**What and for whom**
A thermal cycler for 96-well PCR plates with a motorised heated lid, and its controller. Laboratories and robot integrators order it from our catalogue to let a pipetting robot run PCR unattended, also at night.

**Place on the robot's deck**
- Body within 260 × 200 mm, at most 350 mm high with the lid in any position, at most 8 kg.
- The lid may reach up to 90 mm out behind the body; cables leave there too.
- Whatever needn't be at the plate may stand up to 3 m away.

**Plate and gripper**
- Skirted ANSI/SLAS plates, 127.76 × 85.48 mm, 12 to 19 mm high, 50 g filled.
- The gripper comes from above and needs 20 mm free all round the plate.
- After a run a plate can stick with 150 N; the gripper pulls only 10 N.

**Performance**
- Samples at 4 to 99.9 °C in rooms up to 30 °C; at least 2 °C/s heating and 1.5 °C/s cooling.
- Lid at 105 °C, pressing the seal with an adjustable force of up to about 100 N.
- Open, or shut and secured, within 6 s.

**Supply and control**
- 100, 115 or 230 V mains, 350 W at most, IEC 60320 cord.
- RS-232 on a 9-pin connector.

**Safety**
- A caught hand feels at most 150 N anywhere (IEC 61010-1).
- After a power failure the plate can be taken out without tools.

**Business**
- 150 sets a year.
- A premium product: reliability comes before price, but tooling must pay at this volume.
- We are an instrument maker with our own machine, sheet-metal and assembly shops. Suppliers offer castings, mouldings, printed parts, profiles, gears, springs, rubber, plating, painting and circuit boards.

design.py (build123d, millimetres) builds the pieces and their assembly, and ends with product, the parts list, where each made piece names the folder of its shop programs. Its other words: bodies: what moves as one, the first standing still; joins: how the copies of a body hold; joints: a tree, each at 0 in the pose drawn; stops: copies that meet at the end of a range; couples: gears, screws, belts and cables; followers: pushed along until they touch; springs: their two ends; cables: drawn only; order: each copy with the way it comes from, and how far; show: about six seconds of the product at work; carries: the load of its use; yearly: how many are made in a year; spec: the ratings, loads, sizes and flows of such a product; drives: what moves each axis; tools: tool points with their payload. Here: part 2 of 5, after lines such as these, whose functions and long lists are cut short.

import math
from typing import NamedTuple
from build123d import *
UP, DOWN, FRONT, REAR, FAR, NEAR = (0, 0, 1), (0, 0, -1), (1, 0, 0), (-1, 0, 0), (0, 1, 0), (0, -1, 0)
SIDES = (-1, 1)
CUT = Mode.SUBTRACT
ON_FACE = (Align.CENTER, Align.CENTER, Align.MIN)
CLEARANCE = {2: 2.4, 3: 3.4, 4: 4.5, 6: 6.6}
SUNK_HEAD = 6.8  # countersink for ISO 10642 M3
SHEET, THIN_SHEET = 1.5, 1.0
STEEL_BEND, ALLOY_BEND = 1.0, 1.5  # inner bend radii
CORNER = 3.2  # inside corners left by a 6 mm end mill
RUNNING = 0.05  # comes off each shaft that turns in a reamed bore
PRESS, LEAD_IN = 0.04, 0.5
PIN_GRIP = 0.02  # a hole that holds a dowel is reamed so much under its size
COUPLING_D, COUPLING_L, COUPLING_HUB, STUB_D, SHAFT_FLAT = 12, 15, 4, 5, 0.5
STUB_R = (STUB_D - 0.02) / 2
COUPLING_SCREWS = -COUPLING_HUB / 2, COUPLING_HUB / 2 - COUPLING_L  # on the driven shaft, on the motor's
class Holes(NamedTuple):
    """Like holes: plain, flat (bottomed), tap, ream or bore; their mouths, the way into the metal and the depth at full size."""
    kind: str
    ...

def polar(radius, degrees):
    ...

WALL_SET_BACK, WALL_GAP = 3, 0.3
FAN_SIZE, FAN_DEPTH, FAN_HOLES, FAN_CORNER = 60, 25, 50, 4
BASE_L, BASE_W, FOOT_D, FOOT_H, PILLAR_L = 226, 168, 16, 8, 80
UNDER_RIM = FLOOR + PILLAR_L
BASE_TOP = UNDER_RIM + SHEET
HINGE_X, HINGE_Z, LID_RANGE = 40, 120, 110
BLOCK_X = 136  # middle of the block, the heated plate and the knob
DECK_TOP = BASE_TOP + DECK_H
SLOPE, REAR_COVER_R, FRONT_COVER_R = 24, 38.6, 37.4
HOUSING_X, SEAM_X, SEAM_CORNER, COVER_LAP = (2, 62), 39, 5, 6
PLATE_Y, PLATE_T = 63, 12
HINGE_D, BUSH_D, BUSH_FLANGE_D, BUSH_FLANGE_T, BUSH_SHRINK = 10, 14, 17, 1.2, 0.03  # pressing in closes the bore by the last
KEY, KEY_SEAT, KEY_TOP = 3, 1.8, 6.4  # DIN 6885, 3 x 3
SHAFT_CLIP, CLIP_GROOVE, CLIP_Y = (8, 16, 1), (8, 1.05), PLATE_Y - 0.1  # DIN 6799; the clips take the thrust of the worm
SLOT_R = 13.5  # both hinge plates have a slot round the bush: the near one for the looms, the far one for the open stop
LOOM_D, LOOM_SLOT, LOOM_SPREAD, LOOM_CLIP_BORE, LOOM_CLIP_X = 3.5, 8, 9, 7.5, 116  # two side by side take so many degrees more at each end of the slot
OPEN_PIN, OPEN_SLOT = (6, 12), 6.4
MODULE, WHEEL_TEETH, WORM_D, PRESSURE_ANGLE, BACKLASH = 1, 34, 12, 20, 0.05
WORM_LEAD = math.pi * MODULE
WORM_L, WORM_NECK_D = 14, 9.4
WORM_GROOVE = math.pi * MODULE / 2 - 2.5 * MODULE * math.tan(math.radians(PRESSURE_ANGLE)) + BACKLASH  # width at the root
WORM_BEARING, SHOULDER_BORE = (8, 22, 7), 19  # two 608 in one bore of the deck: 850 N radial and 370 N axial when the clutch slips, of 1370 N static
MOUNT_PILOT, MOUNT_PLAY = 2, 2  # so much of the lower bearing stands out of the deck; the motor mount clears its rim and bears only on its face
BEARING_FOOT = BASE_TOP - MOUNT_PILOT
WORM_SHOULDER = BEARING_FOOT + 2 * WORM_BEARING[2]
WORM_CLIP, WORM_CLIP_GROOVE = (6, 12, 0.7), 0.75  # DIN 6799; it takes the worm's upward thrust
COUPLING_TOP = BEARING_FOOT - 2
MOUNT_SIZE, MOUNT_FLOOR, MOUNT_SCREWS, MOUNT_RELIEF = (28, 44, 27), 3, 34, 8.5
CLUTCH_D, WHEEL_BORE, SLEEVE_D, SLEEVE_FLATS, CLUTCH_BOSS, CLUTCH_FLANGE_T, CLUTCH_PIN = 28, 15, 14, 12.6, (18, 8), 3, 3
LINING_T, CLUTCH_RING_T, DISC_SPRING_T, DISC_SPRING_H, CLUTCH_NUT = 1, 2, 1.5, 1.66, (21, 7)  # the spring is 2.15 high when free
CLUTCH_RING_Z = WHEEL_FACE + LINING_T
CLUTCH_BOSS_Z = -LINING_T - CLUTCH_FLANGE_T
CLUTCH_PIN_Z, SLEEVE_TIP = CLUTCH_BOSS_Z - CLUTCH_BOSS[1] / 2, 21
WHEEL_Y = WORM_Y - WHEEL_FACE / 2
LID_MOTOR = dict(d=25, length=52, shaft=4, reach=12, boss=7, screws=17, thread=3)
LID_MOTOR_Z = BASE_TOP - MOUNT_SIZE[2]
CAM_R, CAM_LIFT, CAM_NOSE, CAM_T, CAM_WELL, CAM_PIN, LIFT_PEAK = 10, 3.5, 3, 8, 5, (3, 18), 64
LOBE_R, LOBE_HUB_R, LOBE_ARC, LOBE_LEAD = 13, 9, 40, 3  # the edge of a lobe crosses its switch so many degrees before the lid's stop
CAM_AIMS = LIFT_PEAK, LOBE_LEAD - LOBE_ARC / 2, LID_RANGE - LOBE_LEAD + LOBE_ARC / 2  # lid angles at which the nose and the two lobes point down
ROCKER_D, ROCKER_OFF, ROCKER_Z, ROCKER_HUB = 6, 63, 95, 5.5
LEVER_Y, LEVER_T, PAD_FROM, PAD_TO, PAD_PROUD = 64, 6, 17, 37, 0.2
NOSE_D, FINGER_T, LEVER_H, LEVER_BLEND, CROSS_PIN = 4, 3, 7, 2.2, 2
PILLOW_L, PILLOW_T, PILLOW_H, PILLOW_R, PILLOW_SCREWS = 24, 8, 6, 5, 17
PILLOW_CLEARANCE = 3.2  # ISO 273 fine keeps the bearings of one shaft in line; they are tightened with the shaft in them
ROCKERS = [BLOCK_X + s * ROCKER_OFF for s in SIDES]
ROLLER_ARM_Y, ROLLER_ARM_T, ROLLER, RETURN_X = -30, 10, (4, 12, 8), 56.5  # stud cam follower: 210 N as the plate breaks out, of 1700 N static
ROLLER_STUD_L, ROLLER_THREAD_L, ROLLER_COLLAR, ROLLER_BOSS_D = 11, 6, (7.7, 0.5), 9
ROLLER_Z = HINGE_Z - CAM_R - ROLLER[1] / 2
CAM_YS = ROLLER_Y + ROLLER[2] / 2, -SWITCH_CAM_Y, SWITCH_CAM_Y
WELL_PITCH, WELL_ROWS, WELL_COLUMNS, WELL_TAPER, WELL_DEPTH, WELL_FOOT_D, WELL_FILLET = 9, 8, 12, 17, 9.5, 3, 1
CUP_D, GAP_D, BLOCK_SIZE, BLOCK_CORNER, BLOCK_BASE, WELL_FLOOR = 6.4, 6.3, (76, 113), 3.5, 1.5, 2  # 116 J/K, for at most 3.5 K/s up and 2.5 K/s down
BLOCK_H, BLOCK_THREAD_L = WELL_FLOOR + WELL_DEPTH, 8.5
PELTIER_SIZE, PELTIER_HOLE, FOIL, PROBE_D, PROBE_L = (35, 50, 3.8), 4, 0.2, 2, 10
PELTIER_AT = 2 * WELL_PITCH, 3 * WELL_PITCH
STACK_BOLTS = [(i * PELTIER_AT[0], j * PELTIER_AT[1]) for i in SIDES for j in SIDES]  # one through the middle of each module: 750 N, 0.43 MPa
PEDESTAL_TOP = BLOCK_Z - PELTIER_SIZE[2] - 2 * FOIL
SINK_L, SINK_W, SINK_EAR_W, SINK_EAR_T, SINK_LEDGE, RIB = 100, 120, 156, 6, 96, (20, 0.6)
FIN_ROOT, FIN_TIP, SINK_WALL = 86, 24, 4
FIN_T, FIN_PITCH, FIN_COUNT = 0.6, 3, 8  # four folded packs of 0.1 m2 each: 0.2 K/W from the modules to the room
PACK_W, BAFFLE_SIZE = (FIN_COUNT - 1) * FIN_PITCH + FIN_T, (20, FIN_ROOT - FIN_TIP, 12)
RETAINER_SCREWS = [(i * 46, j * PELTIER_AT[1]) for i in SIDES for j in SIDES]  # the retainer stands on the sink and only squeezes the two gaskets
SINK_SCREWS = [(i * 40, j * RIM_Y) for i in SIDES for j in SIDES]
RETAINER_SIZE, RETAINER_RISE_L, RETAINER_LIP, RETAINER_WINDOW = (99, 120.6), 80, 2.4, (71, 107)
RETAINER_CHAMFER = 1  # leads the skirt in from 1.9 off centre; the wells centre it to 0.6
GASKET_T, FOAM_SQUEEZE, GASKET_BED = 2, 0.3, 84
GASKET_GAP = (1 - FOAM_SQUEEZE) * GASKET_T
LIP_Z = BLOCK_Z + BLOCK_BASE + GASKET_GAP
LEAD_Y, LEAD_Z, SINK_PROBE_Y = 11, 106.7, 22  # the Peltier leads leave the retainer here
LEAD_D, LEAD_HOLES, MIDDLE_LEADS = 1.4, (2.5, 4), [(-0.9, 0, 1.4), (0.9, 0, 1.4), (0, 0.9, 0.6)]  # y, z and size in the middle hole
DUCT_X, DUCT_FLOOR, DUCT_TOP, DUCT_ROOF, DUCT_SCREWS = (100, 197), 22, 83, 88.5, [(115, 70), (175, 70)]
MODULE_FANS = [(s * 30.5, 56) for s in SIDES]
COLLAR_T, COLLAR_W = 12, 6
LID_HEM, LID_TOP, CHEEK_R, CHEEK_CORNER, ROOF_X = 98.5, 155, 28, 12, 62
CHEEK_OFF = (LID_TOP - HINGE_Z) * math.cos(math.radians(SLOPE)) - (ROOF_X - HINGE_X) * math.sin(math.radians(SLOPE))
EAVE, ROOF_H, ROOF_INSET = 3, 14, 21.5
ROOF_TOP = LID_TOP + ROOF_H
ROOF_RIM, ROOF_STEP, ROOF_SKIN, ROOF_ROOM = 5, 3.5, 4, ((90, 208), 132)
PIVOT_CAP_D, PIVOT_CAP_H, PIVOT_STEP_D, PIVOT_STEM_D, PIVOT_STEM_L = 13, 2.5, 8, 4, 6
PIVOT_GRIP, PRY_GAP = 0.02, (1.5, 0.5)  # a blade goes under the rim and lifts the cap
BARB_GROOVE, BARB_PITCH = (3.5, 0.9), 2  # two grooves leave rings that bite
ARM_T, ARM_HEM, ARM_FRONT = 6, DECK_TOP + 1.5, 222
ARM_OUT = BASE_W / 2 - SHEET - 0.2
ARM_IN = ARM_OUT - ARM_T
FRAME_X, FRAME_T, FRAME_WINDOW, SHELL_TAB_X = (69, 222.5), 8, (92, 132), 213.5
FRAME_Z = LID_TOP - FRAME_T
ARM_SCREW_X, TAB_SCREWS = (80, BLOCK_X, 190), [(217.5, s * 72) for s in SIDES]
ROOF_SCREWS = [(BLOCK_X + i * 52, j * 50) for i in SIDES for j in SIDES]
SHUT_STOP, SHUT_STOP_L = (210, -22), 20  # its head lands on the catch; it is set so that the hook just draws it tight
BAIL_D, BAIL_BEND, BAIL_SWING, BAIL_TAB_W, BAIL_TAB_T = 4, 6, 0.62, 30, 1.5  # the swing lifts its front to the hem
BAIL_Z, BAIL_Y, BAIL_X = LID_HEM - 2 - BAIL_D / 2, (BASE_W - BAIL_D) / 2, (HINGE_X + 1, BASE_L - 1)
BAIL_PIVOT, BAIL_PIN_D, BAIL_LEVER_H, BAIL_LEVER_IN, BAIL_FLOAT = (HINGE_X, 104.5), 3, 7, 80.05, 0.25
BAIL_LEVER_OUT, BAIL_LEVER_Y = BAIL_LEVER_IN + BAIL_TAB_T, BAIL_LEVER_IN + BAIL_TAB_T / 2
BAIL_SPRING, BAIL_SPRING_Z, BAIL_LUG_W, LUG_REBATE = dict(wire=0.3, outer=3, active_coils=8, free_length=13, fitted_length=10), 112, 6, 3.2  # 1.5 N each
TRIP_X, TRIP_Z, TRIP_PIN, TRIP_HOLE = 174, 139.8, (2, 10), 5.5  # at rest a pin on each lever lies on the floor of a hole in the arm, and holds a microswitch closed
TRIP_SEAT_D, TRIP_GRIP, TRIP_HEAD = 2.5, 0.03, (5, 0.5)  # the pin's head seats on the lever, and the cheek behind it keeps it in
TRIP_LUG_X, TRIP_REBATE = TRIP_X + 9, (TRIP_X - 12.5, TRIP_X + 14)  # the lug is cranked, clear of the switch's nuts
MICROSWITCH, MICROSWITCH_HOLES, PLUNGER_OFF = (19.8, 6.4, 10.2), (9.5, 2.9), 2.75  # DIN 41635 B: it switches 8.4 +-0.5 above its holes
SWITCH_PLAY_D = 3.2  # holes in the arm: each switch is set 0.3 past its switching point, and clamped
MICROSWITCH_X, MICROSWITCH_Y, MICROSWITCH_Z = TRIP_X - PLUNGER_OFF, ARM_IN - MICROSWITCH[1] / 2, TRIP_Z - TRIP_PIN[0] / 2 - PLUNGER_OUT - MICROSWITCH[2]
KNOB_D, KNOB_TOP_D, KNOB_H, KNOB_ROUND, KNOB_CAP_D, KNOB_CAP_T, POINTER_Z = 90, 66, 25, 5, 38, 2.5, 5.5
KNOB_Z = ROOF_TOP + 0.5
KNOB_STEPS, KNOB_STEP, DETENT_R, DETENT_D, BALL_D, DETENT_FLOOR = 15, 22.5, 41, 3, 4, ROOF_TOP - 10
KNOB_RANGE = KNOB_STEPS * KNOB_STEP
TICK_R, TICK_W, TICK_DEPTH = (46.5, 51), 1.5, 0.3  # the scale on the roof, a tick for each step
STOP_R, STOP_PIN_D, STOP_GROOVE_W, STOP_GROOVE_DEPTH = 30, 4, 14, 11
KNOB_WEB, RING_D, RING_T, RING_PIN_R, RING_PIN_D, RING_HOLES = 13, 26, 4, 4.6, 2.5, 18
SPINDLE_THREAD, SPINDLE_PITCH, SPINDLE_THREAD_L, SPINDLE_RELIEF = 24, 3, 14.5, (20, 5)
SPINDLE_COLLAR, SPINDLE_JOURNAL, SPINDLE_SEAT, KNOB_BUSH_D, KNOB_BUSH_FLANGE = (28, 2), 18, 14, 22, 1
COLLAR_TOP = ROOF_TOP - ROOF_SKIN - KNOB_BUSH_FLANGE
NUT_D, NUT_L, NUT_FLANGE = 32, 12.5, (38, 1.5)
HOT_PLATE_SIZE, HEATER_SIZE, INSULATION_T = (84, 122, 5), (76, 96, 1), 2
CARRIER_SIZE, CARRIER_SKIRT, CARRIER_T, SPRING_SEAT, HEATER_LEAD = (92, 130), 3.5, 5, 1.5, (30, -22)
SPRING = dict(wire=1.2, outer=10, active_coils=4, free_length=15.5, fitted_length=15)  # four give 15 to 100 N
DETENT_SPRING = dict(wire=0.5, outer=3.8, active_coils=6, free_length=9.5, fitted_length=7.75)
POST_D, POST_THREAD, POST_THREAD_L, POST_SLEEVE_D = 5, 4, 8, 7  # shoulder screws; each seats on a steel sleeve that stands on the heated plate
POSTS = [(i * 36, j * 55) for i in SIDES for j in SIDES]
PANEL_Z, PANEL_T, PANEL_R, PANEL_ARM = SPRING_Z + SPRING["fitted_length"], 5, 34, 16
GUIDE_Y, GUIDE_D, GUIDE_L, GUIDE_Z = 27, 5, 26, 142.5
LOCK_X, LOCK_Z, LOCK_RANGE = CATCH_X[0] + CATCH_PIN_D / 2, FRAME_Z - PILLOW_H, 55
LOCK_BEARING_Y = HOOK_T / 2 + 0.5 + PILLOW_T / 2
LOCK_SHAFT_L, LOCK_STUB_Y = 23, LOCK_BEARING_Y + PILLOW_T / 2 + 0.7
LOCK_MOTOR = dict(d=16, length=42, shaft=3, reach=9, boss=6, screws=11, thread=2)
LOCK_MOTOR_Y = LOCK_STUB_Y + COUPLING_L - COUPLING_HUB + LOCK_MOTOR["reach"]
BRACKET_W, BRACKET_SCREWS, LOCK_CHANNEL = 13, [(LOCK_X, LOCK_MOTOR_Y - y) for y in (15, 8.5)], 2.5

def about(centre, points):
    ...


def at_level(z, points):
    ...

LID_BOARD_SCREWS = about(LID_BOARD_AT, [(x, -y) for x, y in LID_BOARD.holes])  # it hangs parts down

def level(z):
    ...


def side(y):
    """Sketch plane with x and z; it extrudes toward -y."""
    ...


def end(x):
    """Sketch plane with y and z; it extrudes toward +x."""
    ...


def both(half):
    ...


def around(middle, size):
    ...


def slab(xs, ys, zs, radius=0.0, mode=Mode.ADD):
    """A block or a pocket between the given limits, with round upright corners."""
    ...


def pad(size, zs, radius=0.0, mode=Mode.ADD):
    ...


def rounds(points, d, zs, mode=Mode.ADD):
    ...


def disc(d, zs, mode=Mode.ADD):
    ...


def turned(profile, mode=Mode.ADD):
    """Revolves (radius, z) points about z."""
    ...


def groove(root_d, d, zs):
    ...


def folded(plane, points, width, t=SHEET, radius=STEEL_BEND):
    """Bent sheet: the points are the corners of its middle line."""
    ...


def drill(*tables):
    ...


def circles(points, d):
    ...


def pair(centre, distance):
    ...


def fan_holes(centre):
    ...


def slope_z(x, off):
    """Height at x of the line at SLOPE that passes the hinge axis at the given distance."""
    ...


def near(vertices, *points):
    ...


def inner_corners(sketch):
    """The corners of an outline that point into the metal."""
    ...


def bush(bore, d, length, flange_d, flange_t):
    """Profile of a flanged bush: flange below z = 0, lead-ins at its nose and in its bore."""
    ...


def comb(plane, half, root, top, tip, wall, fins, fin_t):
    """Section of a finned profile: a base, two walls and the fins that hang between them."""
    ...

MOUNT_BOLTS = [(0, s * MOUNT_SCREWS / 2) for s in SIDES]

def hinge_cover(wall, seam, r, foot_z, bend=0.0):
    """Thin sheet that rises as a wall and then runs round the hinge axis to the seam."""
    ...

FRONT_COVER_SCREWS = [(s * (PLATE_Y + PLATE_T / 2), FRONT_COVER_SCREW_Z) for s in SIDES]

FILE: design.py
def make_front_hinge_cover():
    with BuildPart() as cover:
        hinge_cover(HOUSING_X[1], SEAM_X - COVER_LAP, FRONT_COVER_R, DECK_TOP + 0.3, 2)
        with BuildSketch(end(HOUSING_X[1] - THIN_SHEET)):
            circles(FRONT_COVER_SCREWS, CLEARANCE[3])
        extrude(amount=THIN_SHEET, mode=CUT)
    return cover.part


HINGE_BUSH = bush(HINGE_D + BUSH_SHRINK, BUSH_D, PLATE_T, BUSH_FLANGE_D, BUSH_FLANGE_T)


def make_hinge_bush():
    with BuildPart() as piece:
        turned(HINGE_BUSH)
    return piece.part


def rod(d, length, chamfer=LEAD_IN):
    """Profile of a rod about its middle, chamfered at both ends."""
    r, h = d / 2, length / 2
    return [(0, -h), (r - chamfer, -h), (r, chamfer - h), (r, h - chamfer), (r - chamfer, h), (0, h)]


HINGE_KEYWAYS = [(-ARM_OUT - KEY, KEY / 2 - ARM_IN), (ARM_IN - KEY / 2, ARM_OUT + KEY)]
HINGE_SHAFT_HOLES = [Holes("ream", PIVOT_STEM_D, [(0, 0, s * ARM_OUT)], (0, 0, -s), PIVOT_STEM_L + 1, blind=True) for s in SIDES]
SHAFT_PIN_HOLES = [Holes("ream", CLUTCH_PIN, [(HINGE_D / 2, 0, WHEEL_Y + CLUTCH_PIN_Z)], REAR, HINGE_D),  # each cam is pinned across its nose
                   *[Holes("ream", CAM_PIN[0], [(*polar(HINGE_D / 2, 90 + aim), y)], (*polar(-1, 90 + aim), 0), HINGE_D) for y, aim in zip(CAM_YS, CAM_AIMS)]]


def make_hinge_shaft():  # along z, keyways toward +x
    with BuildPart() as shaft:
        turned(rod(HINGE_D - RUNNING, 2 * ARM_OUT))
        with BuildSketch(end(HINGE_D / 2 - KEY_SEAT)):
            for start, stop in HINGE_KEYWAYS:
                with Locations((0, (start + stop) / 2)):
                    SlotOverall(stop - start, KEY, rotation=90)
        extrude(amount=KEY, mode=CUT)
        for s in SIDES:
            groove(CLIP_GROOVE[0], HINGE_D, (s * CLIP_Y, s * (CLIP_Y - CLIP_GROOVE[1])))
        drill(*HINGE_SHAFT_HOLES, *SHAFT_PIN_HOLES)
    return shaft.part


WHEEL_PHASE = 90 % (360 / WHEEL_TEETH)  # of a tooth in the middle plane that faces the worm, a quarter turn from the clutch's pin


SEAT_R, FLATS_Z = (WHEEL_BORE - RUNNING) / 2, CLUTCH_RING_Z - LINING_T / 2
SLEEVE_R, BOSS_R, BOSS_END = SLEEVE_D / 2, CLUTCH_BOSS[0] / 2, CLUTCH_BOSS_Z - CLUTCH_BOSS[1]
CLUTCH_HUB = [(0, SLEEVE_TIP), (SLEEVE_R - LEAD_IN, SLEEVE_TIP), (SLEEVE_R, SLEEVE_TIP - LEAD_IN), (SLEEVE_R, FLATS_Z), (SEAT_R, FLATS_Z), (SEAT_R, -LINING_T),
              (CLUTCH_D / 2, -LINING_T), (CLUTCH_D / 2, CLUTCH_BOSS_Z), (BOSS_R, CLUTCH_BOSS_Z), (BOSS_R, BOSS_END + LEAD_IN), (BOSS_R - LEAD_IN, BOSS_END), (0, BOSS_END)]
CLUTCH_HUB_HOLES = [Holes("ream", CLUTCH_PIN - PIN_GRIP, [(BOSS_R, 0, CLUTCH_PIN_Z)], REAR, 2 * BOSS_R)]


def make_clutch_hub():  # threaded M14 x 1 beyond the ring
    with BuildPart() as hub:
        turned(CLUTCH_HUB)
        disc(HINGE_D, (BOSS_END, SLEEVE_TIP), CUT)
        for s in SIDES:
            slab(both(SLEEVE_D / 2), (s * SLEEVE_FLATS / 2, s * SLEEVE_D), (FLATS_Z, SLEEVE_TIP), mode=CUT)
        drill(*CLUTCH_HUB_HOLES)
    return hub.part


def make_clutch_ring():  # the hub's flats turn it, so no torque reaches the nut
    with BuildPart() as piece:
        with BuildSketch():
            Circle(SLEEVE_D / 2 + 0.1)
            Rectangle(CLUTCH_D, SLEEVE_FLATS + 0.2, mode=Mode.INTERSECT)
        opening = extrude(amount=CLUTCH_RING_T, mode=Mode.PRIVATE)
        disc(CLUTCH_D, (0, CLUTCH_RING_T))
        add(opening, mode=CUT)
    return piece.part


def stub(shoulder, way):
    """Profile of a shaft's end for the coupling, from its tip."""
    tip = shoulder + way * COUPLING_HUB
    return [(0, tip), (STUB_R - LEAD_IN, tip), (STUB_R, tip - way * LEAD_IN), (STUB_R, shoulder)]


def stub_flat(shoulder, way):
    slab((STUB_D / 2 - SHAFT_FLAT, STUB_D), both(STUB_D), (shoulder, shoulder + way * COUPLING_HUB), mode=CUT)


WORM_STUB_Z, WORM_CLIP_Z = COUPLING_TOP - HINGE_Z, BEARING_FOOT - HINGE_Z
WORM_JOURNAL, BEARING_BORE = (WORM_BEARING[0] + 0.005) / 2, WORM_BEARING[0] - 0.004  # ground to k5; the rings' bores run 0 to 0.008 under
WORM_BLANK = [*stub(WORM_STUB_Z, -1), (WORM_JOURNAL - 0.3, WORM_STUB_Z), (WORM_JOURNAL, WORM_STUB_Z + 0.3), (WORM_JOURNAL, WORM_SHOULDER - HINGE_Z),
              (WORM_NECK_D / 2, WORM_SHOULDER - HINGE_Z), (WORM_NECK_D / 2, -WORM_L / 2), (WORM_D / 2 + MODULE, 1.3 - WORM_L / 2),
              (WORM_D / 2 + MODULE, WORM_L / 2 - 1.3), (WORM_NECK_D / 2, WORM_L / 2), (0, WORM_L / 2)]


def make_worm():  # origin at the height of the hinge axis, where a groove faces +x
    lead, root, depth = WORM_LEAD, WORM_D / 2 - 1.25 * MODULE, 2.6 * MODULE
    mouth = WORM_GROOVE / 2 + depth * math.tan(math.radians(PRESSURE_ANGLE))
    with BuildPart(mode=Mode.PRIVATE) as one_turn:
        with BuildSketch(Plane.XZ):
            Polygon((root, -WORM_GROOVE / 2), (root + depth, -mouth), (root + depth, mouth), (root, WORM_GROOVE / 2), align=None)
        with BuildLine():
            Helix(lead, lead, WORM_D / 2)
        sweep(is_frenet=True)
    with BuildPart() as worm:
        turned(WORM_BLANK)
        for k in range(-3, 3):
            with Locations((0, 0, k * lead)):
                add(one_turn.part, mode=CUT)
        groove(WORM_CLIP[0], WORM_BEARING[0], (WORM_CLIP_Z - WORM_CLIP_GROOVE, WORM_CLIP_Z))
        stub_flat(WORM_STUB_Z, -1)
    return worm.part


LID_MOTOR_SCREWS = [(0, s * LID_MOTOR["screws"] / 2) for s in SIDES]
MOUNT_HOLES = [Holes("plain", CLEARANCE[4], at_level(MOUNT_SIZE[2], MOUNT_BOLTS), DOWN, MOUNT_SIZE[2]),
               Holes("plain", CLEARANCE[3], at_level(MOUNT_FLOOR, LID_MOTOR_SCREWS), DOWN, MOUNT_FLOOR, sink=SUNK_HEAD),
               Holes("ream", LID_MOTOR["boss"], [(0, 0, MOUNT_FLOOR)], DOWN, MOUNT_FLOOR),
               Holes("plain", 5, [(MOUNT_SIZE[0] / 2, 0, COUPLING_TOP + COUPLING_SCREWS[1] - LID_MOTOR_Z)], REAR, MOUNT_SIZE[0] / 2 - 5)]
MOUNT_RECESS = WORM_BEARING[1] + MOUNT_PLAY
MOUNT_RELIEFS = Holes("flat", MOUNT_RELIEF, at_level(MOUNT_SIZE[2], LID_MOTOR_SCREWS), DOWN, MOUNT_SIZE[2] - MOUNT_FLOOR)  # the way of the motor's screws


def make_motor_mount():  # it also holds both bearings in
    with BuildPart() as mount:
        pad(MOUNT_SIZE, (0, MOUNT_SIZE[2]), 3)
        disc(SHOULDER_BORE, (MOUNT_FLOOR, MOUNT_SIZE[2]), CUT)
        disc(MOUNT_RECESS, (MOUNT_SIZE[2] - MOUNT_PILOT, MOUNT_SIZE[2]), CUT)
        drill(*MOUNT_HOLES, MOUNT_RELIEFS)
    return mount.part


def egg(small_at, small_r, big_r):
    """Two circles and their common tangents; the big one is about the origin."""
    aim, reach = math.degrees(math.atan2(small_at[1], small_at[0])), math.hypot(*small_at)
    spread = math.degrees(math.acos((big_r - small_r) / reach))
    Circle(big_r)
    circles([small_at], 2 * small_r)
    Polygon(polar(big_r, aim - spread), *about(small_at, [polar(small_r, aim + s * spread) for s in SIDES]), polar(big_r, aim + spread), align=None)


def cam_holes(hub):
    return [Holes("ream", HINGE_D, [(0, 0, CAM_T / 2)], DOWN, CAM_T), Holes("ream", CAM_PIN[0] - PIN_GRIP, [(0, hub, 0)], NEAR, 2 * hub)]


def make_cam():  # nose toward +x
    with BuildPart() as cam:
        with BuildSketch():
            egg((CAM_R + CAM_LIFT - CAM_NOSE, 0), CAM_NOSE, CAM_R)
        extrude(amount=CAM_T / 2, both=True)
        drill(*cam_holes(CAM_R))
    return cam.part


def make_switch_cam():  # its lobe, toward +x, is wider than the face of the switch and keeps its gap
    with BuildPart() as cam:
        with BuildSketch() as outline:
            Circle(LOBE_R)
            Rectangle(LOBE_R, 2 * polar(LOBE_R, LOBE_ARC / 2)[1], align=(Align.MIN, Align.CENTER), mode=Mode.INTERSECT)
            Circle(LOBE_HUB_R)
            fillet(inner_corners(outline.sketch_local), CORNER)
        extrude(amount=CAM_T / 2, both=True)
        drill(*cam_holes(LOBE_HUB_R))
    return cam.part


# ---------------------------------------------------------------- Plate lifter
ROCKER_L = 2 * LEVER_Y + LEVER_T
ROCKER_HOLES = [Holes("ream", CROSS_PIN, [(0, y, ROCKER_D / 2) for y in (-LEVER_Y, ROLLER_ARM_Y, LEVER_Y)], DOWN, ROCKER_D)]


def make_rocker_shaft():
    with BuildPart() as shaft:
        Cylinder((ROCKER_D - RUNNING) / 2, ROCKER_L, rotation=(90, 0, 0))
        chamfer(shaft.edges().filter_by(GeomType.CIRCLE), LEAD_IN)
        drill(*ROCKER_HOLES)
    return shaft.part


def hub_holes(t, hub=ROCKER_HUB, pin_hole=CROSS_PIN - PIN_GRIP):
    """The bore of a lever, along y, and its cross pin."""
    return [Holes("ream", ROCKER_D, [(0, t / 2, 0)], NEAR, t), Holes("ream", pin_hole, [(0, 0, hub)], DOWN, 2 * hub)]


def lever_body(tip):
    """Hub, beam and pad; tip is the outline's far end, from below to above."""
    top, half = DECK_TOP + PAD_PROUD - ROCKER_Z, LEVER_H / 2
    Circle(ROCKER_HUB)
    Polygon((0, -half), *tip, (PAD_TO, half), (PAD_TO, top), (PAD_FROM, top), (PAD_FROM, half), (0, half), align=None)


def make_rear_lever():
    half, nose = LEVER_H / 2, NOSE_D / 2
    with BuildPart() as lever:
        with BuildSketch(side(0)) as outline:
            lever_body([(ROCKER_OFF - 12, -half), (ROCKER_OFF, -nose), (ROCKER_OFF, 0), (ROCKER_OFF - 4, 0.8), (ROCKER_OFF - 14, half)])
            circles([(ROCKER_OFF, 0)], NOSE_D)
            fillet(inner_corners(outline.sketch_local), LEVER_BLEND)
        extrude(amount=LEVER_T / 2, both=True)
        drill(*hub_holes(LEVER_T))
    return lever.part


def make_front_lever():  # its finger lies on the rear lever's nose
    half, nose, end_x = LEVER_H / 2, NOSE_D / 2, ROCKER_OFF + 3
    with BuildPart() as lever:
        with BuildSketch(side(0)) as outline:
            lever_body([(ROCKER_OFF - 12, -half), (ROCKER_OFF - 4, nose), (end_x, nose), (end_x, nose + FINGER_T), (ROCKER_OFF - 12, nose + FINGER_T), (ROCKER_OFF - 16, half)])
            fillet(inner_corners(outline.sketch_local), LEVER_BLEND)
        extrude(amount=LEVER_T / 2, both=True)
        drill(*hub_holes(LEVER_T))
    return lever.part


ROLLER_AT, RETURN_AT, RETURN_SEAT = (HINGE_X - ROCKERS[0], ROLLER_Z - ROCKER_Z), RETURN_X - ROCKERS[0], -3
ROLLER_SEAT = ROLLER_AT[0], ROLLER_ARM_T / 2, ROLLER_AT[1]
ROLLER_ARM_HOLES = [*hub_holes(ROLLER_ARM_T), Holes("plain", ROLLER[0] + 0.05, [ROLLER_SEAT], NEAR, ROLLER_STUD_L - ROLLER_THREAD_L - 1), Holes("tap", ROLLER[0], [ROLLER_SEAT], NEAR, ROLLER_ARM_T),
                    Holes("plain", 6.5, [(RETURN_AT, 0, 4.5)], DOWN, 4.5 - RETURN_SEAT)]


def make_roller_arm():
    knee = RETURN_AT - 7
    with BuildPart() as arm:
        with BuildSketch(side(0)) as outline:
            Circle(ROCKER_HUB)
            Polygon((0, RETURN_SEAT), (0, 4.5), (knee, 4.5), *about(ROLLER_AT, [polar(3, 50), polar(3, 230)]), (knee - 5, RETURN_SEAT), align=None)
            circles([ROLLER_AT], ROLLER_BOSS_D)
            fillet(inner_corners(outline.sketch_local), LEVER_BLEND)
        extrude(amount=ROLLER_ARM_T / 2, both=True)
        drill(*ROLLER_ARM_HOLES)
    return arm.part


PILLOW_BOLTS = pair((0, 0), PILLOW_SCREWS)
PILLOW_HOLES = [Holes("ream", ROCKER_D, [(0, PILLOW_T / 2, 0)], NEAR, PILLOW_T), Holes("plain", PILLOW_CLEARANCE, at_level(PILLOW_H, PILLOW_BOLTS), DOWN, PILLOW_H)]


def make_pillow_block():
    with BuildPart() as pillow:
        with BuildSketch(side(0)) as outline:
            Rectangle(PILLOW_L, PILLOW_H, align=(Align.CENTER, Align.MIN))
            Circle(PILLOW_R)
        extrude(amount=PILLOW_T / 2, both=True)
        drill(*PILLOW_HOLES)
    return pillow.part


# ---------------------------------------------------------------- Thermal stack, about the block's upright axis
WELLS = [((i - (WELL_ROWS - 1) / 2) * WELL_PITCH, (j - (WELL_COLUMNS - 1) / 2) * WELL_PITCH) for i in range(WELL_ROWS) for j in range(WELL_COLUMNS)]


def well(inset, height):
    """The cone of a well from its foot at z = 0, so far inside the block's."""
    lean = math.tan(math.radians(WELL_TAPER / 2))
    foot = WELL_FOOT_D / 2 - WELL_FILLET * (1 - math.tan(math.radians(45 - WELL_TAPER / 4))) - inset
    with BuildPart(mode=Mode.PRIVATE) as cone:
        Cone(foot, foot + lean * height, height, align=ON_FACE)
        fillet(cone.edges().sort_by(Axis.Z)[0], WELL_FILLET - inset)
    return cone.part


BLOCK_CORE = (WELL_ROWS - 1) * WELL_PITCH + CUP_D, (WELL_COLUMNS - 1) * WELL_PITCH + CUP_D
CROSSINGS = [((i - WELL_ROWS / 2) * WELL_PITCH, (j - WELL_COLUMNS / 2) * WELL_PITCH) for i in range(WELL_ROWS + 1) for j in range(WELL_COLUMNS + 1)]
BLOCK_HOLES = [Holes("flat", GAP_D, at_level(BLOCK_H, [p for p in CROSSINGS if p not in STACK_BOLTS]), DOWN, BLOCK_H - BLOCK_BASE),
               Holes("tap", 3, at_level(0, STACK_BOLTS), UP, BLOCK_THREAD_L, blind=True)]


def make_sample_block():
    with BuildPart() as block:
        pad(BLOCK_SIZE, (0, BLOCK_BASE), BLOCK_CORNER)
        pad(BLOCK_CORE, (BLOCK_BASE, BLOCK_H), CUP_D / 2)
        drill(*BLOCK_HOLES)
        with Locations(*at_level(WELL_FLOOR, WELLS)):
            add(well(0, WELL_DEPTH), mode=CUT)
    return block.part


SINK_HOLES = [Holes("plain", CLEARANCE[3], at_level(SINK_LEDGE, RETAINER_SCREWS), DOWN, SINK_LEDGE - FIN_ROOT),
              Holes("plain", CLEARANCE[4], at_level(UNDER_RIM, SINK_SCREWS), DOWN, SINK_EAR_T),
              Holes("plain", PROBE_D + 0.1, [(-SINK_L / 2, SINK_PROBE_Y, FIN_ROOT + 4)], FRONT, PROBE_L, blind=True),
              Holes("plain", CLEARANCE[3], at_level(PEDESTAL_TOP, STACK_BOLTS), DOWN, PEDESTAL_TOP - FIN_ROOT),
              *[Holes("tap", 3, [(x - BLOCK_X, s * SINK_W / 2, z) for x, z in DUCT_SCREWS], (0, -s, 0), SINK_WALL) for s in SIDES]]


def sink_section(top):
    with BuildSketch(mode=Mode.PRIVATE) as section:
        add(comb(Plane.XY, SINK_W / 2, FIN_ROOT, top, FIN_TIP, SINK_WALL, [], FIN_T))
        for s in SIDES:
            with Locations((s * (SINK_EAR_W + SINK_W) / 4, UNDER_RIM - SINK_EAR_T / 2)):
                Rectangle((SINK_EAR_W - SINK_W) / 2, SINK_EAR_T)
    return end(-SINK_L / 2) * section.sketch

def make_heat_sink():
    with BuildPart() as sink:
        extrude(sink_section(SINK_LEDGE), SINK_L, dir=FRONT)
        pad(BLOCK_SIZE, (SINK_LEDGE, PEDESTAL_TOP), BLOCK_CORNER)
        # low ribs keep each Peltier module square on its bolt
        (x, y), (length, high), reach = PELTIER_AT, RIB, PELTIER_SIZE[1] / 2 + 0.1
        for s in SIDES:
            for ys in (both(y - reach), *[(k * (y + reach), k * BLOCK_SIZE[1] / 2) for k in SIDES]):
                slab(around(s * x, length), ys, (PEDESTAL_TOP, PEDESTAL_TOP + high))
        drill(*SINK_HOLES)
    return sink.part


def make_fin_pack():  # folded strip, bonded to the sink by its crests with thermal epoxy
    high = FIN_ROOT - FIN_TIP
    with BuildPart() as pack:
        slab((-FIN_T / 2, PACK_W - FIN_T / 2), (0, SINK_L), (0, high))
        for k in range(FIN_COUNT - 1):
            slab(around((k + 0.5) * FIN_PITCH, FIN_PITCH - FIN_T), (0, SINK_L), (FIN_T, high) if k % 2 else (0, high - FIN_T), mode=CUT)
    return pack.part


def make_baffle():  # silicone sponge, squeezed between two packs
    with BuildPart() as baffle:
        pad(BAFFLE_SIZE, (0, BAFFLE_SIZE[2]), 1)
    return baffle.part


RETAINER_ROOM = BLOCK_SIZE[0] + 0.6, BLOCK_SIZE[1] + 0.6
RETAINER_WALL = (RETAINER_SIZE[0] - RETAINER_ROOM[0]) / 2
RETAINER_HOLES = [Holes("tap", 3, at_level(SINK_LEDGE, RETAINER_SCREWS), UP, 7.5, blind=True),
                  *[Holes("plain", d, [(-RETAINER_SIZE[0] / 2, y, LEAD_Z) for y in ys], FRONT, RETAINER_WALL) for d, ys in zip(LEAD_HOLES, (both(LEAD_Y), [0]))]]


def make_retainer():
    with BuildPart() as retainer:
        pad(RETAINER_SIZE, (SINK_LEDGE, DECK_TOP), 4)
        pad((RETAINER_RISE_L, RETAINER_SIZE[1]), (DECK_TOP, LIP_Z + RETAINER_LIP), 2)
        chamfer(retainer.edges().group_by(Axis.Z)[-1], RETAINER_CHAMFER)
        pad((GASKET_BED, RETAINER_SIZE[1]), (SINK_LEDGE, SINK_LEDGE + GASKET_GAP), mode=CUT)
        pad(RETAINER_ROOM, (SINK_LEDGE, LIP_Z), CORNER, CUT)
        pad(RETAINER_WINDOW, (SINK_LEDGE, LIP_Z + RETAINER_LIP), CORNER, CUT)
        drill(*RETAINER_HOLES)
    return retainer.part


def make_block_gasket():  # closed-cell silicone sponge; it presses the lip with 80 N in all
    with BuildPart() as gasket:
        pad(BLOCK_SIZE, (0, GASKET_T), BLOCK_CORNER)
        pad([v - 0.8 for v in RETAINER_WINDOW], (0, GASKET_T), CORNER, CUT)
    return gasket.part


def make_sink_gasket():  # closed-cell silicone sponge
    with BuildPart() as gasket:
        pad((GASKET_BED - 0.4, SINK_W), (0, GASKET_T), 4)
        pad(RETAINER_ROOM, (0, GASKET_T), CORNER, CUT)
    return gasket.part


def make_duct():
    t, reach, (rear, front) = THIN_SHEET / 2, THIN_SHEET + STEEL_BEND, DUCT_X
    half, floor = SINK_W / 2 + t, DUCT_FLOOR + t
    with BuildPart() as duct:
        folded(end(rear), [(-half, DUCT_TOP), (-half, floor), (half, floor), (half, DUCT_TOP)], front - rear - reach - 1, THIN_SHEET)
        roof = DUCT_ROOF - t  # it closes the room between the fans and the fins
        folded(side(half + t - reach), [(rear, floor), (front - t, floor), (front - t, roof), (BLOCK_X + SINK_L / 2 + 0.2, roof)], 2 * (half + t - reach), THIN_SHEET)
        for s in SIDES:
            slab((BLOCK_X + SINK_L / 2 + 0.5, front - 0.2), (s * (half - t), s * (half + t)), (DUCT_FLOOR + reach + 1, DUCT_ROOF))
        with BuildSketch(end(front - THIN_SHEET)):
            circles(MODULE_FANS, FAN_SIZE - 6)
            circles([p for centre in MODULE_FANS for p in fan_holes(centre)], CLEARANCE[3])
        extrude(amount=THIN_SHEET, mode=CUT)
        with BuildSketch(side(0)):
            circles(DUCT_SCREWS, CLEARANCE[3])
        extrude(amount=SINK_W, both=True, mode=CUT)
    return duct.part


def make_fan_collar():
    (y, z), fan_top = MODULE_FANS[1], MODULE_FANS[1][1] + FAN_SIZE / 2
    window = 2 * y + FAN_SIZE, FAN_SIZE
    with BuildPart() as collar:
        with BuildSketch():
            with Locations((0, UNDER_RIM - z)):
                RectangleRounded(window[0] + 2 * COLLAR_W, UNDER_RIM - fan_top + FAN_SIZE + COLLAR_W, 2, align=(Align.CENTER, Align.MAX))
            RectangleRounded(*window, FAN_CORNER, mode=CUT)
        extrude(amount=COLLAR_T)
    return collar.part


# ---------------------------------------------------------------- Lid
def make_lid_cheek():
    with BuildPart() as cheek:
        with BuildSketch(side(SHEET / 2)) as outline:
            with Locations((HINGE_X, HINGE_Z)):
                Circle(CHEEK_R)
            with Locations((HINGE_X, BASE_TOP)):
                Rectangle(2 * CHEEK_R, LID_HEM - BASE_TOP, align=Align.MIN, mode=CUT)
            Polygon((HINGE_X, LID_HEM), (BASE_L, LID_HEM), (BASE_L, LID_TOP), (HINGE_X, LID_TOP), align=None)
            Polygon((0, slope_z(0, CHEEK_OFF)), (ROOF_X, LID_TOP), (0, LID_TOP), align=None, mode=CUT)
            fillet(near(outline.vertices(), (HINGE_X - CHEEK_R + 4, slope_z(HINGE_X - CHEEK_R + 4, CHEEK_OFF))), CHEEK_CORNER)
            fillet(near(outline.vertices(), (BASE_L, LID_HEM)), 1)
            with Locations((HINGE_X, HINGE_Z)):
                Circle(PIVOT_STEP_D / 2 + 0.1, mode=CUT)
        extrude(amount=SHEET)
    return cheek.part


def make_lid_front():  # its top folds in as a tab under the roof
    t, reach, tab = SHEET / 2, SHEET + ALLOY_BEND, ARM_IN - WALL_GAP
    with BuildPart() as front:
        slab((BASE_L - SHEET, BASE_L), both(BASE_W / 2 - SHEET), (LID_HEM, LID_TOP))
        slab((BASE_L - reach, BASE_L), both(tab + SHEET), (LID_TOP - reach - 1, LID_TOP), mode=CUT)
        folded(side(tab), [(SHELL_TAB_X + 0.2, LID_TOP - t), (BASE_L - t, LID_TOP - t), (BASE_L - t, LID_HEM)], 2 * tab, radius=ALLOY_BEND)
        rounds(TAB_SCREWS, CLEARANCE[3], (LID_TOP - SHEET, LID_TOP), CUT)
    return front.part


PIVOT_STEP_L, PIVOT_STEM_R = BASE_W / 2 - ARM_OUT, (PIVOT_STEM_D + PIVOT_GRIP) / 2
PIVOT_TIP = -PIVOT_STEP_L - PIVOT_STEM_L
BARB_GROOVES = [PIVOT_TIP + 1.5 + k * BARB_PITCH for k in range(2)]
PIVOT_CAP_STEM = [(PIVOT_STEM_R - 0.3, PIVOT_TIP), (PIVOT_STEM_R, PIVOT_TIP + 0.6), (PIVOT_STEM_R, -PIVOT_STEP_L), (PIVOT_STEP_D / 2, -PIVOT_STEP_L),
                  (PIVOT_STEP_D / 2, 0), (PIVOT_CAP_D / 2 - PRY_GAP[0], 0), (PIVOT_CAP_D / 2, PRY_GAP[1]), (PIVOT_CAP_D / 2, PRY_GAP[1] + 0.4)]


def make_pivot_cap():
    with BuildPart() as cap:
        with BuildSketch(Plane.XZ):
            with BuildLine():
                Polyline((0, PIVOT_CAP_H), (0, PIVOT_TIP), *PIVOT_CAP_STEM)
                TangentArc((0, PIVOT_CAP_H), PIVOT_CAP_STEM[-1], tangent=(1, 0))
            make_face()
        revolve(axis=Axis.Z)
        for z in BARB_GROOVES:
            groove(BARB_GROOVE[0], PIVOT_STEM_D, (z, z + BARB_GROOVE[1]))
    return cap.part


HUB_FLOOR, LUG_FLOOR = BAIL_LEVER_IN - BAIL_FLOAT, ARM_OUT - LUG_REBATE
BAIL_SWITCHES = [(MICROSWITCH_X, s * MICROSWITCH_Y, MICROSWITCH_Z) for s in SIDES]
MICROSWITCH_SCREWS = pair((MICROSWITCH_X, MICROSWITCH_Z + MICROSWITCH_HOLES[1]), MICROSWITCH_HOLES[0])


def arm_holes(s):
    inward, trip_z = (0, -s, 0), TRIP_Z + (TRIP_HOLE - TRIP_PIN[0]) / 2
    return [Holes("ream", HINGE_D, [(HINGE_X, s * ARM_OUT, HINGE_Z)], inward, ARM_T),
            Holes("plain", CLEARANCE[3], [(x, s * ARM_OUT, LID_TOP - FRAME_T / 2) for x in ARM_SCREW_X], inward, ARM_T, sink=SUNK_HEAD),
            Holes("ream", BAIL_PIN_D - PIN_GRIP, [(BAIL_PIVOT[0], s * HUB_FLOOR, BAIL_PIVOT[1])], inward, HUB_FLOOR - ARM_IN),
            Holes("plain", TRIP_HOLE, [(TRIP_X, s * LUG_FLOOR, trip_z)], inward, LUG_FLOOR - ARM_IN),
            Holes("plain", SWITCH_PLAY_D, [(x, s * LUG_FLOOR, z) for x, z in MICROSWITCH_SCREWS], inward, LUG_FLOOR - ARM_IN)]


OPEN_PIN_HOLE = Holes("ream", OPEN_PIN[0] - PIN_GRIP, [(HINGE_X + SLOT_R, ARM_OUT, HINGE_Z)], NEAR, ARM_T)


def lid_arm():
    hub = CHEEK_OFF - 0.4
    with BuildPart(mode=Mode.PRIVATE) as arm:
        with BuildSketch(side(ARM_OUT)) as outline:
            circles([(HINGE_X, HINGE_Z)], 2 * hub)
            shoulder = ROOF_X + 0.4 / math.sin(math.radians(SLOPE))
            Polygon((HINGE_X, ARM_HEM), (ARM_FRONT, ARM_HEM), (ARM_FRONT, LID_TOP), (shoulder, LID_TOP), *about((HINGE_X, HINGE_Z), [polar(hub, 90 + SLOPE)]), align=None)
            fillet(near(outline.vertices(), (HINGE_X + hub, ARM_HEM)), CORNER)
            Rectangle(BASE_L, LID_HEM + 0.5, align=Align.MIN, mode=CUT)  # clears the bail
            with Locations((HINGE_X, HINGE_Z)):
                Rectangle(KEY, KEY_TOP, align=(Align.CENTER, Align.MIN), mode=CUT)
        extrude(amount=ARM_T)
        with BuildSketch(side(ARM_OUT)):  # rebate for the bail's lever
            Rectangle(BASE_L, BAIL_PIVOT[1] + BAIL_LEVER_H / 2 + 1.5, align=Align.MIN)
        extrude(amount=ARM_OUT - HUB_FLOOR, mode=CUT)
        with BuildSketch(side(ARM_OUT)):  # rebates for its spring and its trip lug
            for x, width, top in ((BLOCK_X, BAIL_LUG_W + 4, BAIL_SPRING_Z + BAIL_SPRING["fitted_length"]), (sum(TRIP_REBATE) / 2, TRIP_REBATE[1] - TRIP_REBATE[0], FRAME_Z - 1)):
                with Locations((x, top)):
                    RectangleRounded(width, top - LID_HEM, CORNER, align=(Align.CENTER, Align.MAX))
        extrude(amount=LUG_REBATE, mode=CUT)
        drill(*arm_holes(1))
    return arm.part


def make_far_lid_arm():
    with BuildPart() as arm:
        add(lid_arm())
        drill(OPEN_PIN_HOLE)
    return arm.part


def make_near_lid_arm():
    with BuildPart() as arm:
        add(mirror(lid_arm(), Plane.XZ, mode=Mode.PRIVATE))
        with BuildSketch(side(-ARM_IN)):  # way of the looms
            with Locations((HINGE_X + SLOT_R - LOOM_SLOT / 2, HINGE_Z)):
                SlotOverall(54, LOOM_SLOT, align=(Align.MIN, Align.CENTER))
        extrude(amount=ARM_T, mode=CUT)
    return arm.part


LOCK_PILLOW_SCREWS, LOCK_PLATE_SCREWS = (pair((LOCK_X, s * LOCK_BEARING_Y), PILLOW_SCREWS) for s in (1, -1))


def on_frame(points):
    """Mouths on top of the lid frame, or in its rebate."""
    return [(x, y, LID_TOP - SHEET * (x > SHELL_TAB_X)) for x, y in points]


LOCK_PLATE_HEADS = on_frame(LOCK_PLATE_SCREWS)
FRAME_HOLES = [
    Holes("plain", CLEARANCE[4], at_level(LID_TOP, ROOF_SCREWS), DOWN, FRAME_T),
    Holes("tap", 3, on_frame(LOCK_PILLOW_SCREWS + TAB_SCREWS + LID_BOARD_SCREWS), DOWN, FRAME_T),
    Holes("tap", 3, on_frame(BRACKET_SCREWS), DOWN, FRAME_T - LOCK_CHANNEL),
    Holes("tap", 4, on_frame([SHUT_STOP]), DOWN, FRAME_T),
    Holes("plain", CLEARANCE[3], LOCK_PLATE_HEADS, DOWN, FRAME_T, sink=SUNK_HEAD),
    *[Holes("tap", 3, [(x, s * ARM_IN, LID_TOP - FRAME_T / 2) for x in ARM_SCREW_X], (0, -s, 0), 7, blind=True) for s in SIDES]]


def make_lid_frame():
    whole = FRAME_Z, LID_TOP
    with BuildPart() as frame:
        slab(FRAME_X, both(ARM_IN), whole)
        slab(around(BLOCK_X, FRAME_WINDOW[0]), both(FRAME_WINDOW[1] / 2), whole, 6.5, CUT)
        slab((SHELL_TAB_X, BASE_L), both(BASE_W / 2), (LID_TOP - SHEET, LID_TOP), mode=CUT)
        rounds([LOCK_PLATE_SCREWS[1], LOCK_PILLOW_SCREWS[1]], SUNK_HEAD + 1.2, (LID_TOP - SHEET, LID_TOP), CUT)
        slab(around(LOCK_X, BRACKET_W + 1), (LOCK_MOTOR_Y - 5, LOCK_MOTOR_Y + LOCK_MOTOR["length"] - 5), whole, CORNER, CUT)
        slab(around(LOCK_X, BRACKET_W + 1), (LOCK_STUB_Y - 0.5, BASE_W / 2), (FRAME_Z, FRAME_Z + LOCK_CHANNEL), CORNER, CUT)  # clears coupling and motor
        drill(*FRAME_HOLES)
    return frame.part


GUIDES, STOP_PIN, DETENT = [(BLOCK_X, s * GUIDE_Y) for s in SIDES], (BLOCK_X - STOP_R, 0), (BLOCK_X + DETENT_R, 0)
ROOF_BOSS_Z = ROOF_TOP - 8
ROOF_HOLES = [Holes("tap", 4, at_level(LID_TOP, ROOF_SCREWS), UP, 9, blind=True),
              Holes("ream", GUIDE_D - PIN_GRIP, at_level(ROOF_TOP, GUIDES), DOWN, ROOF_TOP - ROOF_BOSS_Z),
              Holes("ream", STOP_PIN_D - PIN_GRIP, [(*STOP_PIN, ROOF_TOP)], DOWN, ROOF_TOP - ROOF_BOSS_Z),
              Holes("bore", KNOB_BUSH_D, [(BLOCK_X, 0, ROOF_TOP - ROOF_SKIN)], UP, ROOF_SKIN),
              Holes("flat", BALL_D + 0.1, [(*DETENT, ROOF_TOP)], DOWN, ROOF_TOP - DETENT_FLOOR)]


def make_roof():
    length, middle, ceiling = BASE_L - ROOF_X, (BASE_L + ROOF_X) / 2, ROOF_TOP - ROOF_SKIN
    with BuildPart() as roof:
        for z, inset in ((LID_TOP + EAVE, 0), (ROOF_TOP, ROOF_INSET)):
            with BuildSketch(level(z)):
                with Locations((middle, 0)):
                    Rectangle(length - 2 * inset, BASE_W - 2 * inset)
        loft()
        slab((ROOF_X, BASE_L), both(BASE_W / 2), (LID_TOP, LID_TOP + EAVE))
        slab((ROOF_X, BASE_L), both(BASE_W / 2), (LID_TOP, ROOF_TOP), 2, Mode.INTERSECT)
        with BuildSketch(level(ROOF_TOP)):
            with Locations((BLOCK_X, 0)):
                with PolarLocations(sum(TICK_R) / 2, KNOB_STEPS + 1, 0, KNOB_RANGE, endpoint=True):
                    SlotOverall(TICK_R[1] - TICK_R[0], TICK_W)
        extrude(amount=-TICK_DEPTH, mode=CUT)
        # hollow underneath, with bosses for screws, pins and detent
        slab((ROOF_X + ROOF_RIM, BASE_L - ROOF_RIM), both(BASE_W / 2 - ROOF_RIM), (LID_TOP, LID_TOP + ROOF_STEP), CORNER, CUT)
        slab(ROOF_ROOM[0], both(ROOF_ROOM[1] / 2), (LID_TOP, ceiling), CORNER, CUT)
        rounds(ROOF_SCREWS, 10, (LID_TOP, ceiling))
        rounds([*GUIDES, STOP_PIN], 11, (ROOF_BOSS_Z, ceiling))
        rounds([DETENT], 10, (DETENT_FLOOR - 2, ceiling))
        drill(*ROOF_HOLES)
    return roof.part


def make_bail():
    (rear, front), y = BAIL_X, BAIL_Y
    with BuildPart() as bail:
        with BuildLine():
            FilletPolyline((rear, -y, 0), (front, -y, 0), (front, y, 0), (rear, y, 0), radius=BAIL_BEND)
        with BuildSketch(end(rear)):
            circles([(-y, 0)], BAIL_D)
        sweep()
    return bail.part


BAIL_TAB_Z = BAIL_Z + math.sqrt((BAIL_D / 2) ** 2 - (BAIL_Y - BAIL_LEVER_OUT) ** 2)  # where its outer edge lies on the rod
BAIL_TAB_HOLES = [Holes("plain", BAIL_PIN_D + 0.2, [(BAIL_PIVOT[0], BAIL_TAB_T / 2, BAIL_PIVOT[1])], NEAR, BAIL_TAB_T),
                  Holes("ream", TRIP_SEAT_D, [(TRIP_X, BAIL_TAB_T / 2, TRIP_Z)], NEAR, BAIL_TAB_T)]


def bail_tab_blank():
    pivot_x, z = BAIL_PIVOT
    with BuildPart(mode=Mode.PRIVATE) as blank:
        with BuildSketch(side(0)):
            with Locations((pivot_x - 4, z)):
                RectangleRounded(TRIP_LUG_X + BAIL_LUG_W - pivot_x + 4, BAIL_LEVER_H, 2, align=(Align.MIN, Align.CENTER))
            for x, width, (low, high) in ((BLOCK_X, BAIL_TAB_W, (BAIL_TAB_Z, z)), (BLOCK_X, BAIL_LUG_W, (z, BAIL_SPRING_Z)),
                                          (BLOCK_X, BAIL_TAB_T, (z, BAIL_SPRING_Z + 3)), (TRIP_LUG_X, BAIL_LUG_W, (z, TRIP_Z))):
                with Locations((x, low)):
                    Rectangle(width, high - low, align=(Align.CENTER, Align.MIN))
            with Locations(((TRIP_X + TRIP_LUG_X) / 2, TRIP_Z)):
                SlotCenterToCenter(TRIP_LUG_X - TRIP_X, BAIL_LUG_W)
        extrude(amount=BAIL_TAB_T / 2, both=True)
    return blank.part


def make_bail_tab():
    with BuildPart() as tab:
        add(bail_tab_blank())
        drill(*BAIL_TAB_HOLES)
    return tab.part


def trip_pin_profile():
    """From the tip; z = 0 under the head."""
    (d, length), (head_d, head_t), seat = TRIP_PIN, TRIP_HEAD, (TRIP_SEAT_D + TRIP_GRIP) / 2
    return [(0, length), (d / 2 - 0.2, length), (d / 2, length - 0.2), (d / 2, BAIL_TAB_T + 0.5), (seat, BAIL_TAB_T), (seat, 0), (head_d / 2, 0), (head_d / 2, -head_t), (0, -head_t)]


def make_trip_pin():
    with BuildPart() as pin:
        turned(trip_pin_profile())
    return pin.part


# ---------------------------------------------------------------- Pressure knob and heated plate, about the block's upright axis
KNOB_CAP_SEAT = KNOB_H - KNOB_CAP_T + 0.3
POINTER_R = KNOB_D / 2 - (POINTER_Z - 1) * (KNOB_D - KNOB_TOP_D) / 2 / (KNOB_H - 1)
KNOB_HOLES = [Holes("plain", DETENT_D, at_level(0, [polar(DETENT_R, -k * KNOB_STEP) for k in range(KNOB_STEPS + 1)]), UP, 1.5, blind=True),
              Holes("tap", 3, [(POINTER_R + 1, 0, POINTER_Z)], REAR, 8)]  # it runs out in the groove
STOP_LEAD = math.degrees(2 * math.asin((STOP_GROOVE_W - STOP_PIN_D) / 4 / STOP_R))  # the pin runs so far past the centres of the groove's ends


def knob_section():
    with BuildSketch(mode=Mode.PRIVATE) as section:
        bore, room, seat = SPINDLE_SEAT / 2, RING_D / 2 + 0.5, KNOB_CAP_D / 2 + 0.2
        Polygon((bore, 0), (KNOB_D / 2, 0), (KNOB_D / 2, 1), (KNOB_TOP_D / 2, KNOB_H), (seat, KNOB_H), (seat, KNOB_CAP_SEAT),
                (room, KNOB_CAP_SEAT), (room, KNOB_WEB), (bore, KNOB_WEB), align=None)
        fillet(near(section.vertices(), (KNOB_TOP_D / 2, KNOB_H)), KNOB_ROUND)
    return section.sketch


def make_knob():
    with BuildPart() as knob:
        revolve(Plane.XZ * knob_section(), Axis.Z)
        with BuildSketch():  # the stop pin runs in this groove
            with BuildLine(mode=Mode.PRIVATE) as path:
                CenterArc((0, 0), STOP_R, 180 - KNOB_RANGE + STOP_LEAD, KNOB_RANGE - 2 * STOP_LEAD)
            SlotArc(path.line.edge(), STOP_GROOVE_W)
        extrude(amount=STOP_GROOVE_DEPTH, mode=CUT)
        drill(*KNOB_HOLES)
    return knob.part


CAP_SCREWS = pair((0, 0), RING_HOLES)
CAP_H = KNOB_H + 0.5 - KNOB_WEB - RING_T
KNOB_CAP = [(0, 4.5), (4, 4.5), (4, 0), (RING_D / 2, 0), (RING_D / 2, CAP_H - KNOB_CAP_T), (KNOB_CAP_D / 2, CAP_H - KNOB_CAP_T),
            (KNOB_CAP_D / 2, CAP_H - 0.5), (KNOB_CAP_D / 2 - 0.5, CAP_H), (0, CAP_H)]
KNOB_CAP_HOLES = [Holes("plain", CLEARANCE[3], at_level(CAP_H, CAP_SCREWS), DOWN, CAP_H, sink=SUNK_HEAD)]


def make_knob_cap():
    with BuildPart() as cap:
        turned(KNOB_CAP)
        drill(*KNOB_CAP_HOLES)
    return cap.part


RING_PIN = (0, RING_PIN_R)
ZERO_RING_HOLES = [Holes("tap", 3, at_level(RING_T, CAP_SCREWS), DOWN, RING_T), Holes("plain", RING_PIN_D + 0.1, [(*RING_PIN, RING_T)], DOWN, RING_T)]


def make_zero_ring():  # its two threads also take the pin spanner
    with BuildPart() as ring:
        disc(RING_D, (0, RING_T))
        disc(CLEARANCE[4], (0, RING_T), CUT)
        drill(*ZERO_RING_HOLES)
    return ring.part


def spindle_profile():
    """From the top of the collar."""
    r, (relief_d, relief_l), (collar_d, collar_t) = SPINDLE_THREAD / 2, SPINDLE_RELIEF, SPINDLE_COLLAR
    run_out, shoulder = -collar_t - relief_l, KNOB_Z - COLLAR_TOP
    foot, top, journal, seat = run_out - SPINDLE_THREAD_L, shoulder + KNOB_WEB - 0.5, (SPINDLE_JOURNAL - RUNNING) / 2, (SPINDLE_SEAT - RUNNING) / 2
    return [(0, foot), (r - 2, foot), (r, foot + 2), (r, run_out), (relief_d / 2, run_out), (relief_d / 2, -collar_t), (collar_d / 2, -collar_t),
            (collar_d / 2, 0), (journal, 0), (journal, shoulder), (seat, shoulder), (seat, top - 0.3), (seat - 0.3, top), (0, top)]


SPINDLE = spindle_profile()
SPINDLE_TOP = SPINDLE[-1][1]
SPINDLE_HOLES = [Holes("tap", 4, [(0, 0, SPINDLE_TOP)], DOWN, 9, blind=True), Holes("ream", RING_PIN_D - PIN_GRIP, [(*RING_PIN, SPINDLE_TOP)], DOWN, 4.5, blind=True)]


def make_spindle():
    with BuildPart() as spindle:
        turned(SPINDLE)
        drill(*SPINDLE_HOLES)
    return spindle.part


KNOB_BUSH = bush(SPINDLE_JOURNAL, KNOB_BUSH_D, ROOF_SKIN + 0.4, SPINDLE_COLLAR[0], KNOB_BUSH_FLANGE)
SPINDLE_NUT = bush(SPINDLE_THREAD, NUT_D, NUT_L - NUT_FLANGE[1], *NUT_FLANGE)


def make_knob_bush():
    with BuildPart() as piece:
        turned(KNOB_BUSH)
    return piece.part


def make_spindle_nut():
    with BuildPart() as piece:
        turned(SPINDLE_NUT)
    return piece.part


PANEL_HOLES = [Holes("bore", NUT_D, [(0, 0, PANEL_T)], DOWN, PANEL_T), Holes("plain", POST_D + 0.3, at_level(PANEL_T, POSTS), DOWN, PANEL_T),
               Holes("ream", GUIDE_D + 0.1, [(0, s * GUIDE_Y, PANEL_T) for s in SIDES], DOWN, PANEL_T)]


def make_pressure_panel():
    with BuildPart() as panel:
        with BuildSketch() as outline:
            Circle(PANEL_R)
            for x, y in POSTS[:2]:
                SlotCenterToCenter(2 * math.hypot(x, y), PANEL_ARM, rotation=math.degrees(math.atan2(y, x)))
            fillet([v for v in outline.vertices() if math.hypot(v.X, v.Y) < PANEL_R + 1 and min(abs(v.X), abs(v.Y)) > 1], 6)
        extrude(amount=PANEL_T)
        drill(*PANEL_HOLES)
    return panel.part


HOT_PLATE_HOLES = [Holes("tap", POST_THREAD, at_level(HOT_PLATE_SIZE[2], POSTS), DOWN, HOT_PLATE_SIZE[2])]


def make_heated_plate():
    with BuildPart() as plate:
        pad(HOT_PLATE_SIZE, (0, HOT_PLATE_SIZE[2]), 4)
        drill(*HOT_PLATE_HOLES)
    return plate.part


CARRIER_HOLES = [Holes("plain", POST_SLEEVE_D + 0.2, at_level(0, POSTS), UP, CARRIER_T - SPRING_SEAT),
                 Holes("plain", 6, [(*HEATER_LEAD, HEATER_SIZE[2] + INSULATION_T)], UP, CARRIER_T - HEATER_SIZE[2] - INSULATION_T)]


def make_heater_carrier():  # z = 0 on the heated plate
    with BuildPart() as carrier:
        pad(CARRIER_SIZE, (-CARRIER_SKIRT, CARRIER_T), 5)
        pad([v + 0.6 for v in HOT_PLATE_SIZE[:2]], (-CARRIER_SKIRT, 0), CORNER, CUT)
        pad([v + 3 for v in HEATER_SIZE[:2]], (0, HEATER_SIZE[2] + INSULATION_T), CORNER, CUT)
        rounds(POSTS, SPRING["outer"] + 0.6, (CARRIER_T - SPRING_SEAT, CARRIER_T), CUT)
        drill(*CARRIER_HOLES)
    return carrier.part


POST_SLEEVE_L, POST_SLEEVE_BORE = CARRIER_T - SPRING_SEAT, POST_THREAD + 0.1


def make_post_sleeve():  # the springs alone hold the carrier down
    with BuildPart() as sleeve:
        disc(POST_SLEEVE_D, (0, POST_SLEEVE_L))
        disc(POST_SLEEVE_BORE, (0, POST_SLEEVE_L), CUT)
    return sleeve.part


def make_insulation():
    with BuildPart() as foam:
        pad([v + 2.8 for v in HEATER_SIZE[:2]], (0, INSULATION_T), CORNER)
        rounds([HEATER_LEAD], 6, (0, INSULATION_T), CUT)
    return foam.part


def coil(spring):
    with BuildPart() as tube:
        disc(spring["outer"], (0, spring["fitted_length"]))
        disc(spring["outer"] - 2 * spring["wire"], (0, spring["fitted_length"]), CUT)
    return tube.part


def make_pressure_spring():  # a fifth one returns the lifter
    return coil(SPRING)


def make_detent_spring():
    return coil(DETENT_SPRING)


def make_bail_spring():
    return coil(BAIL_SPRING)
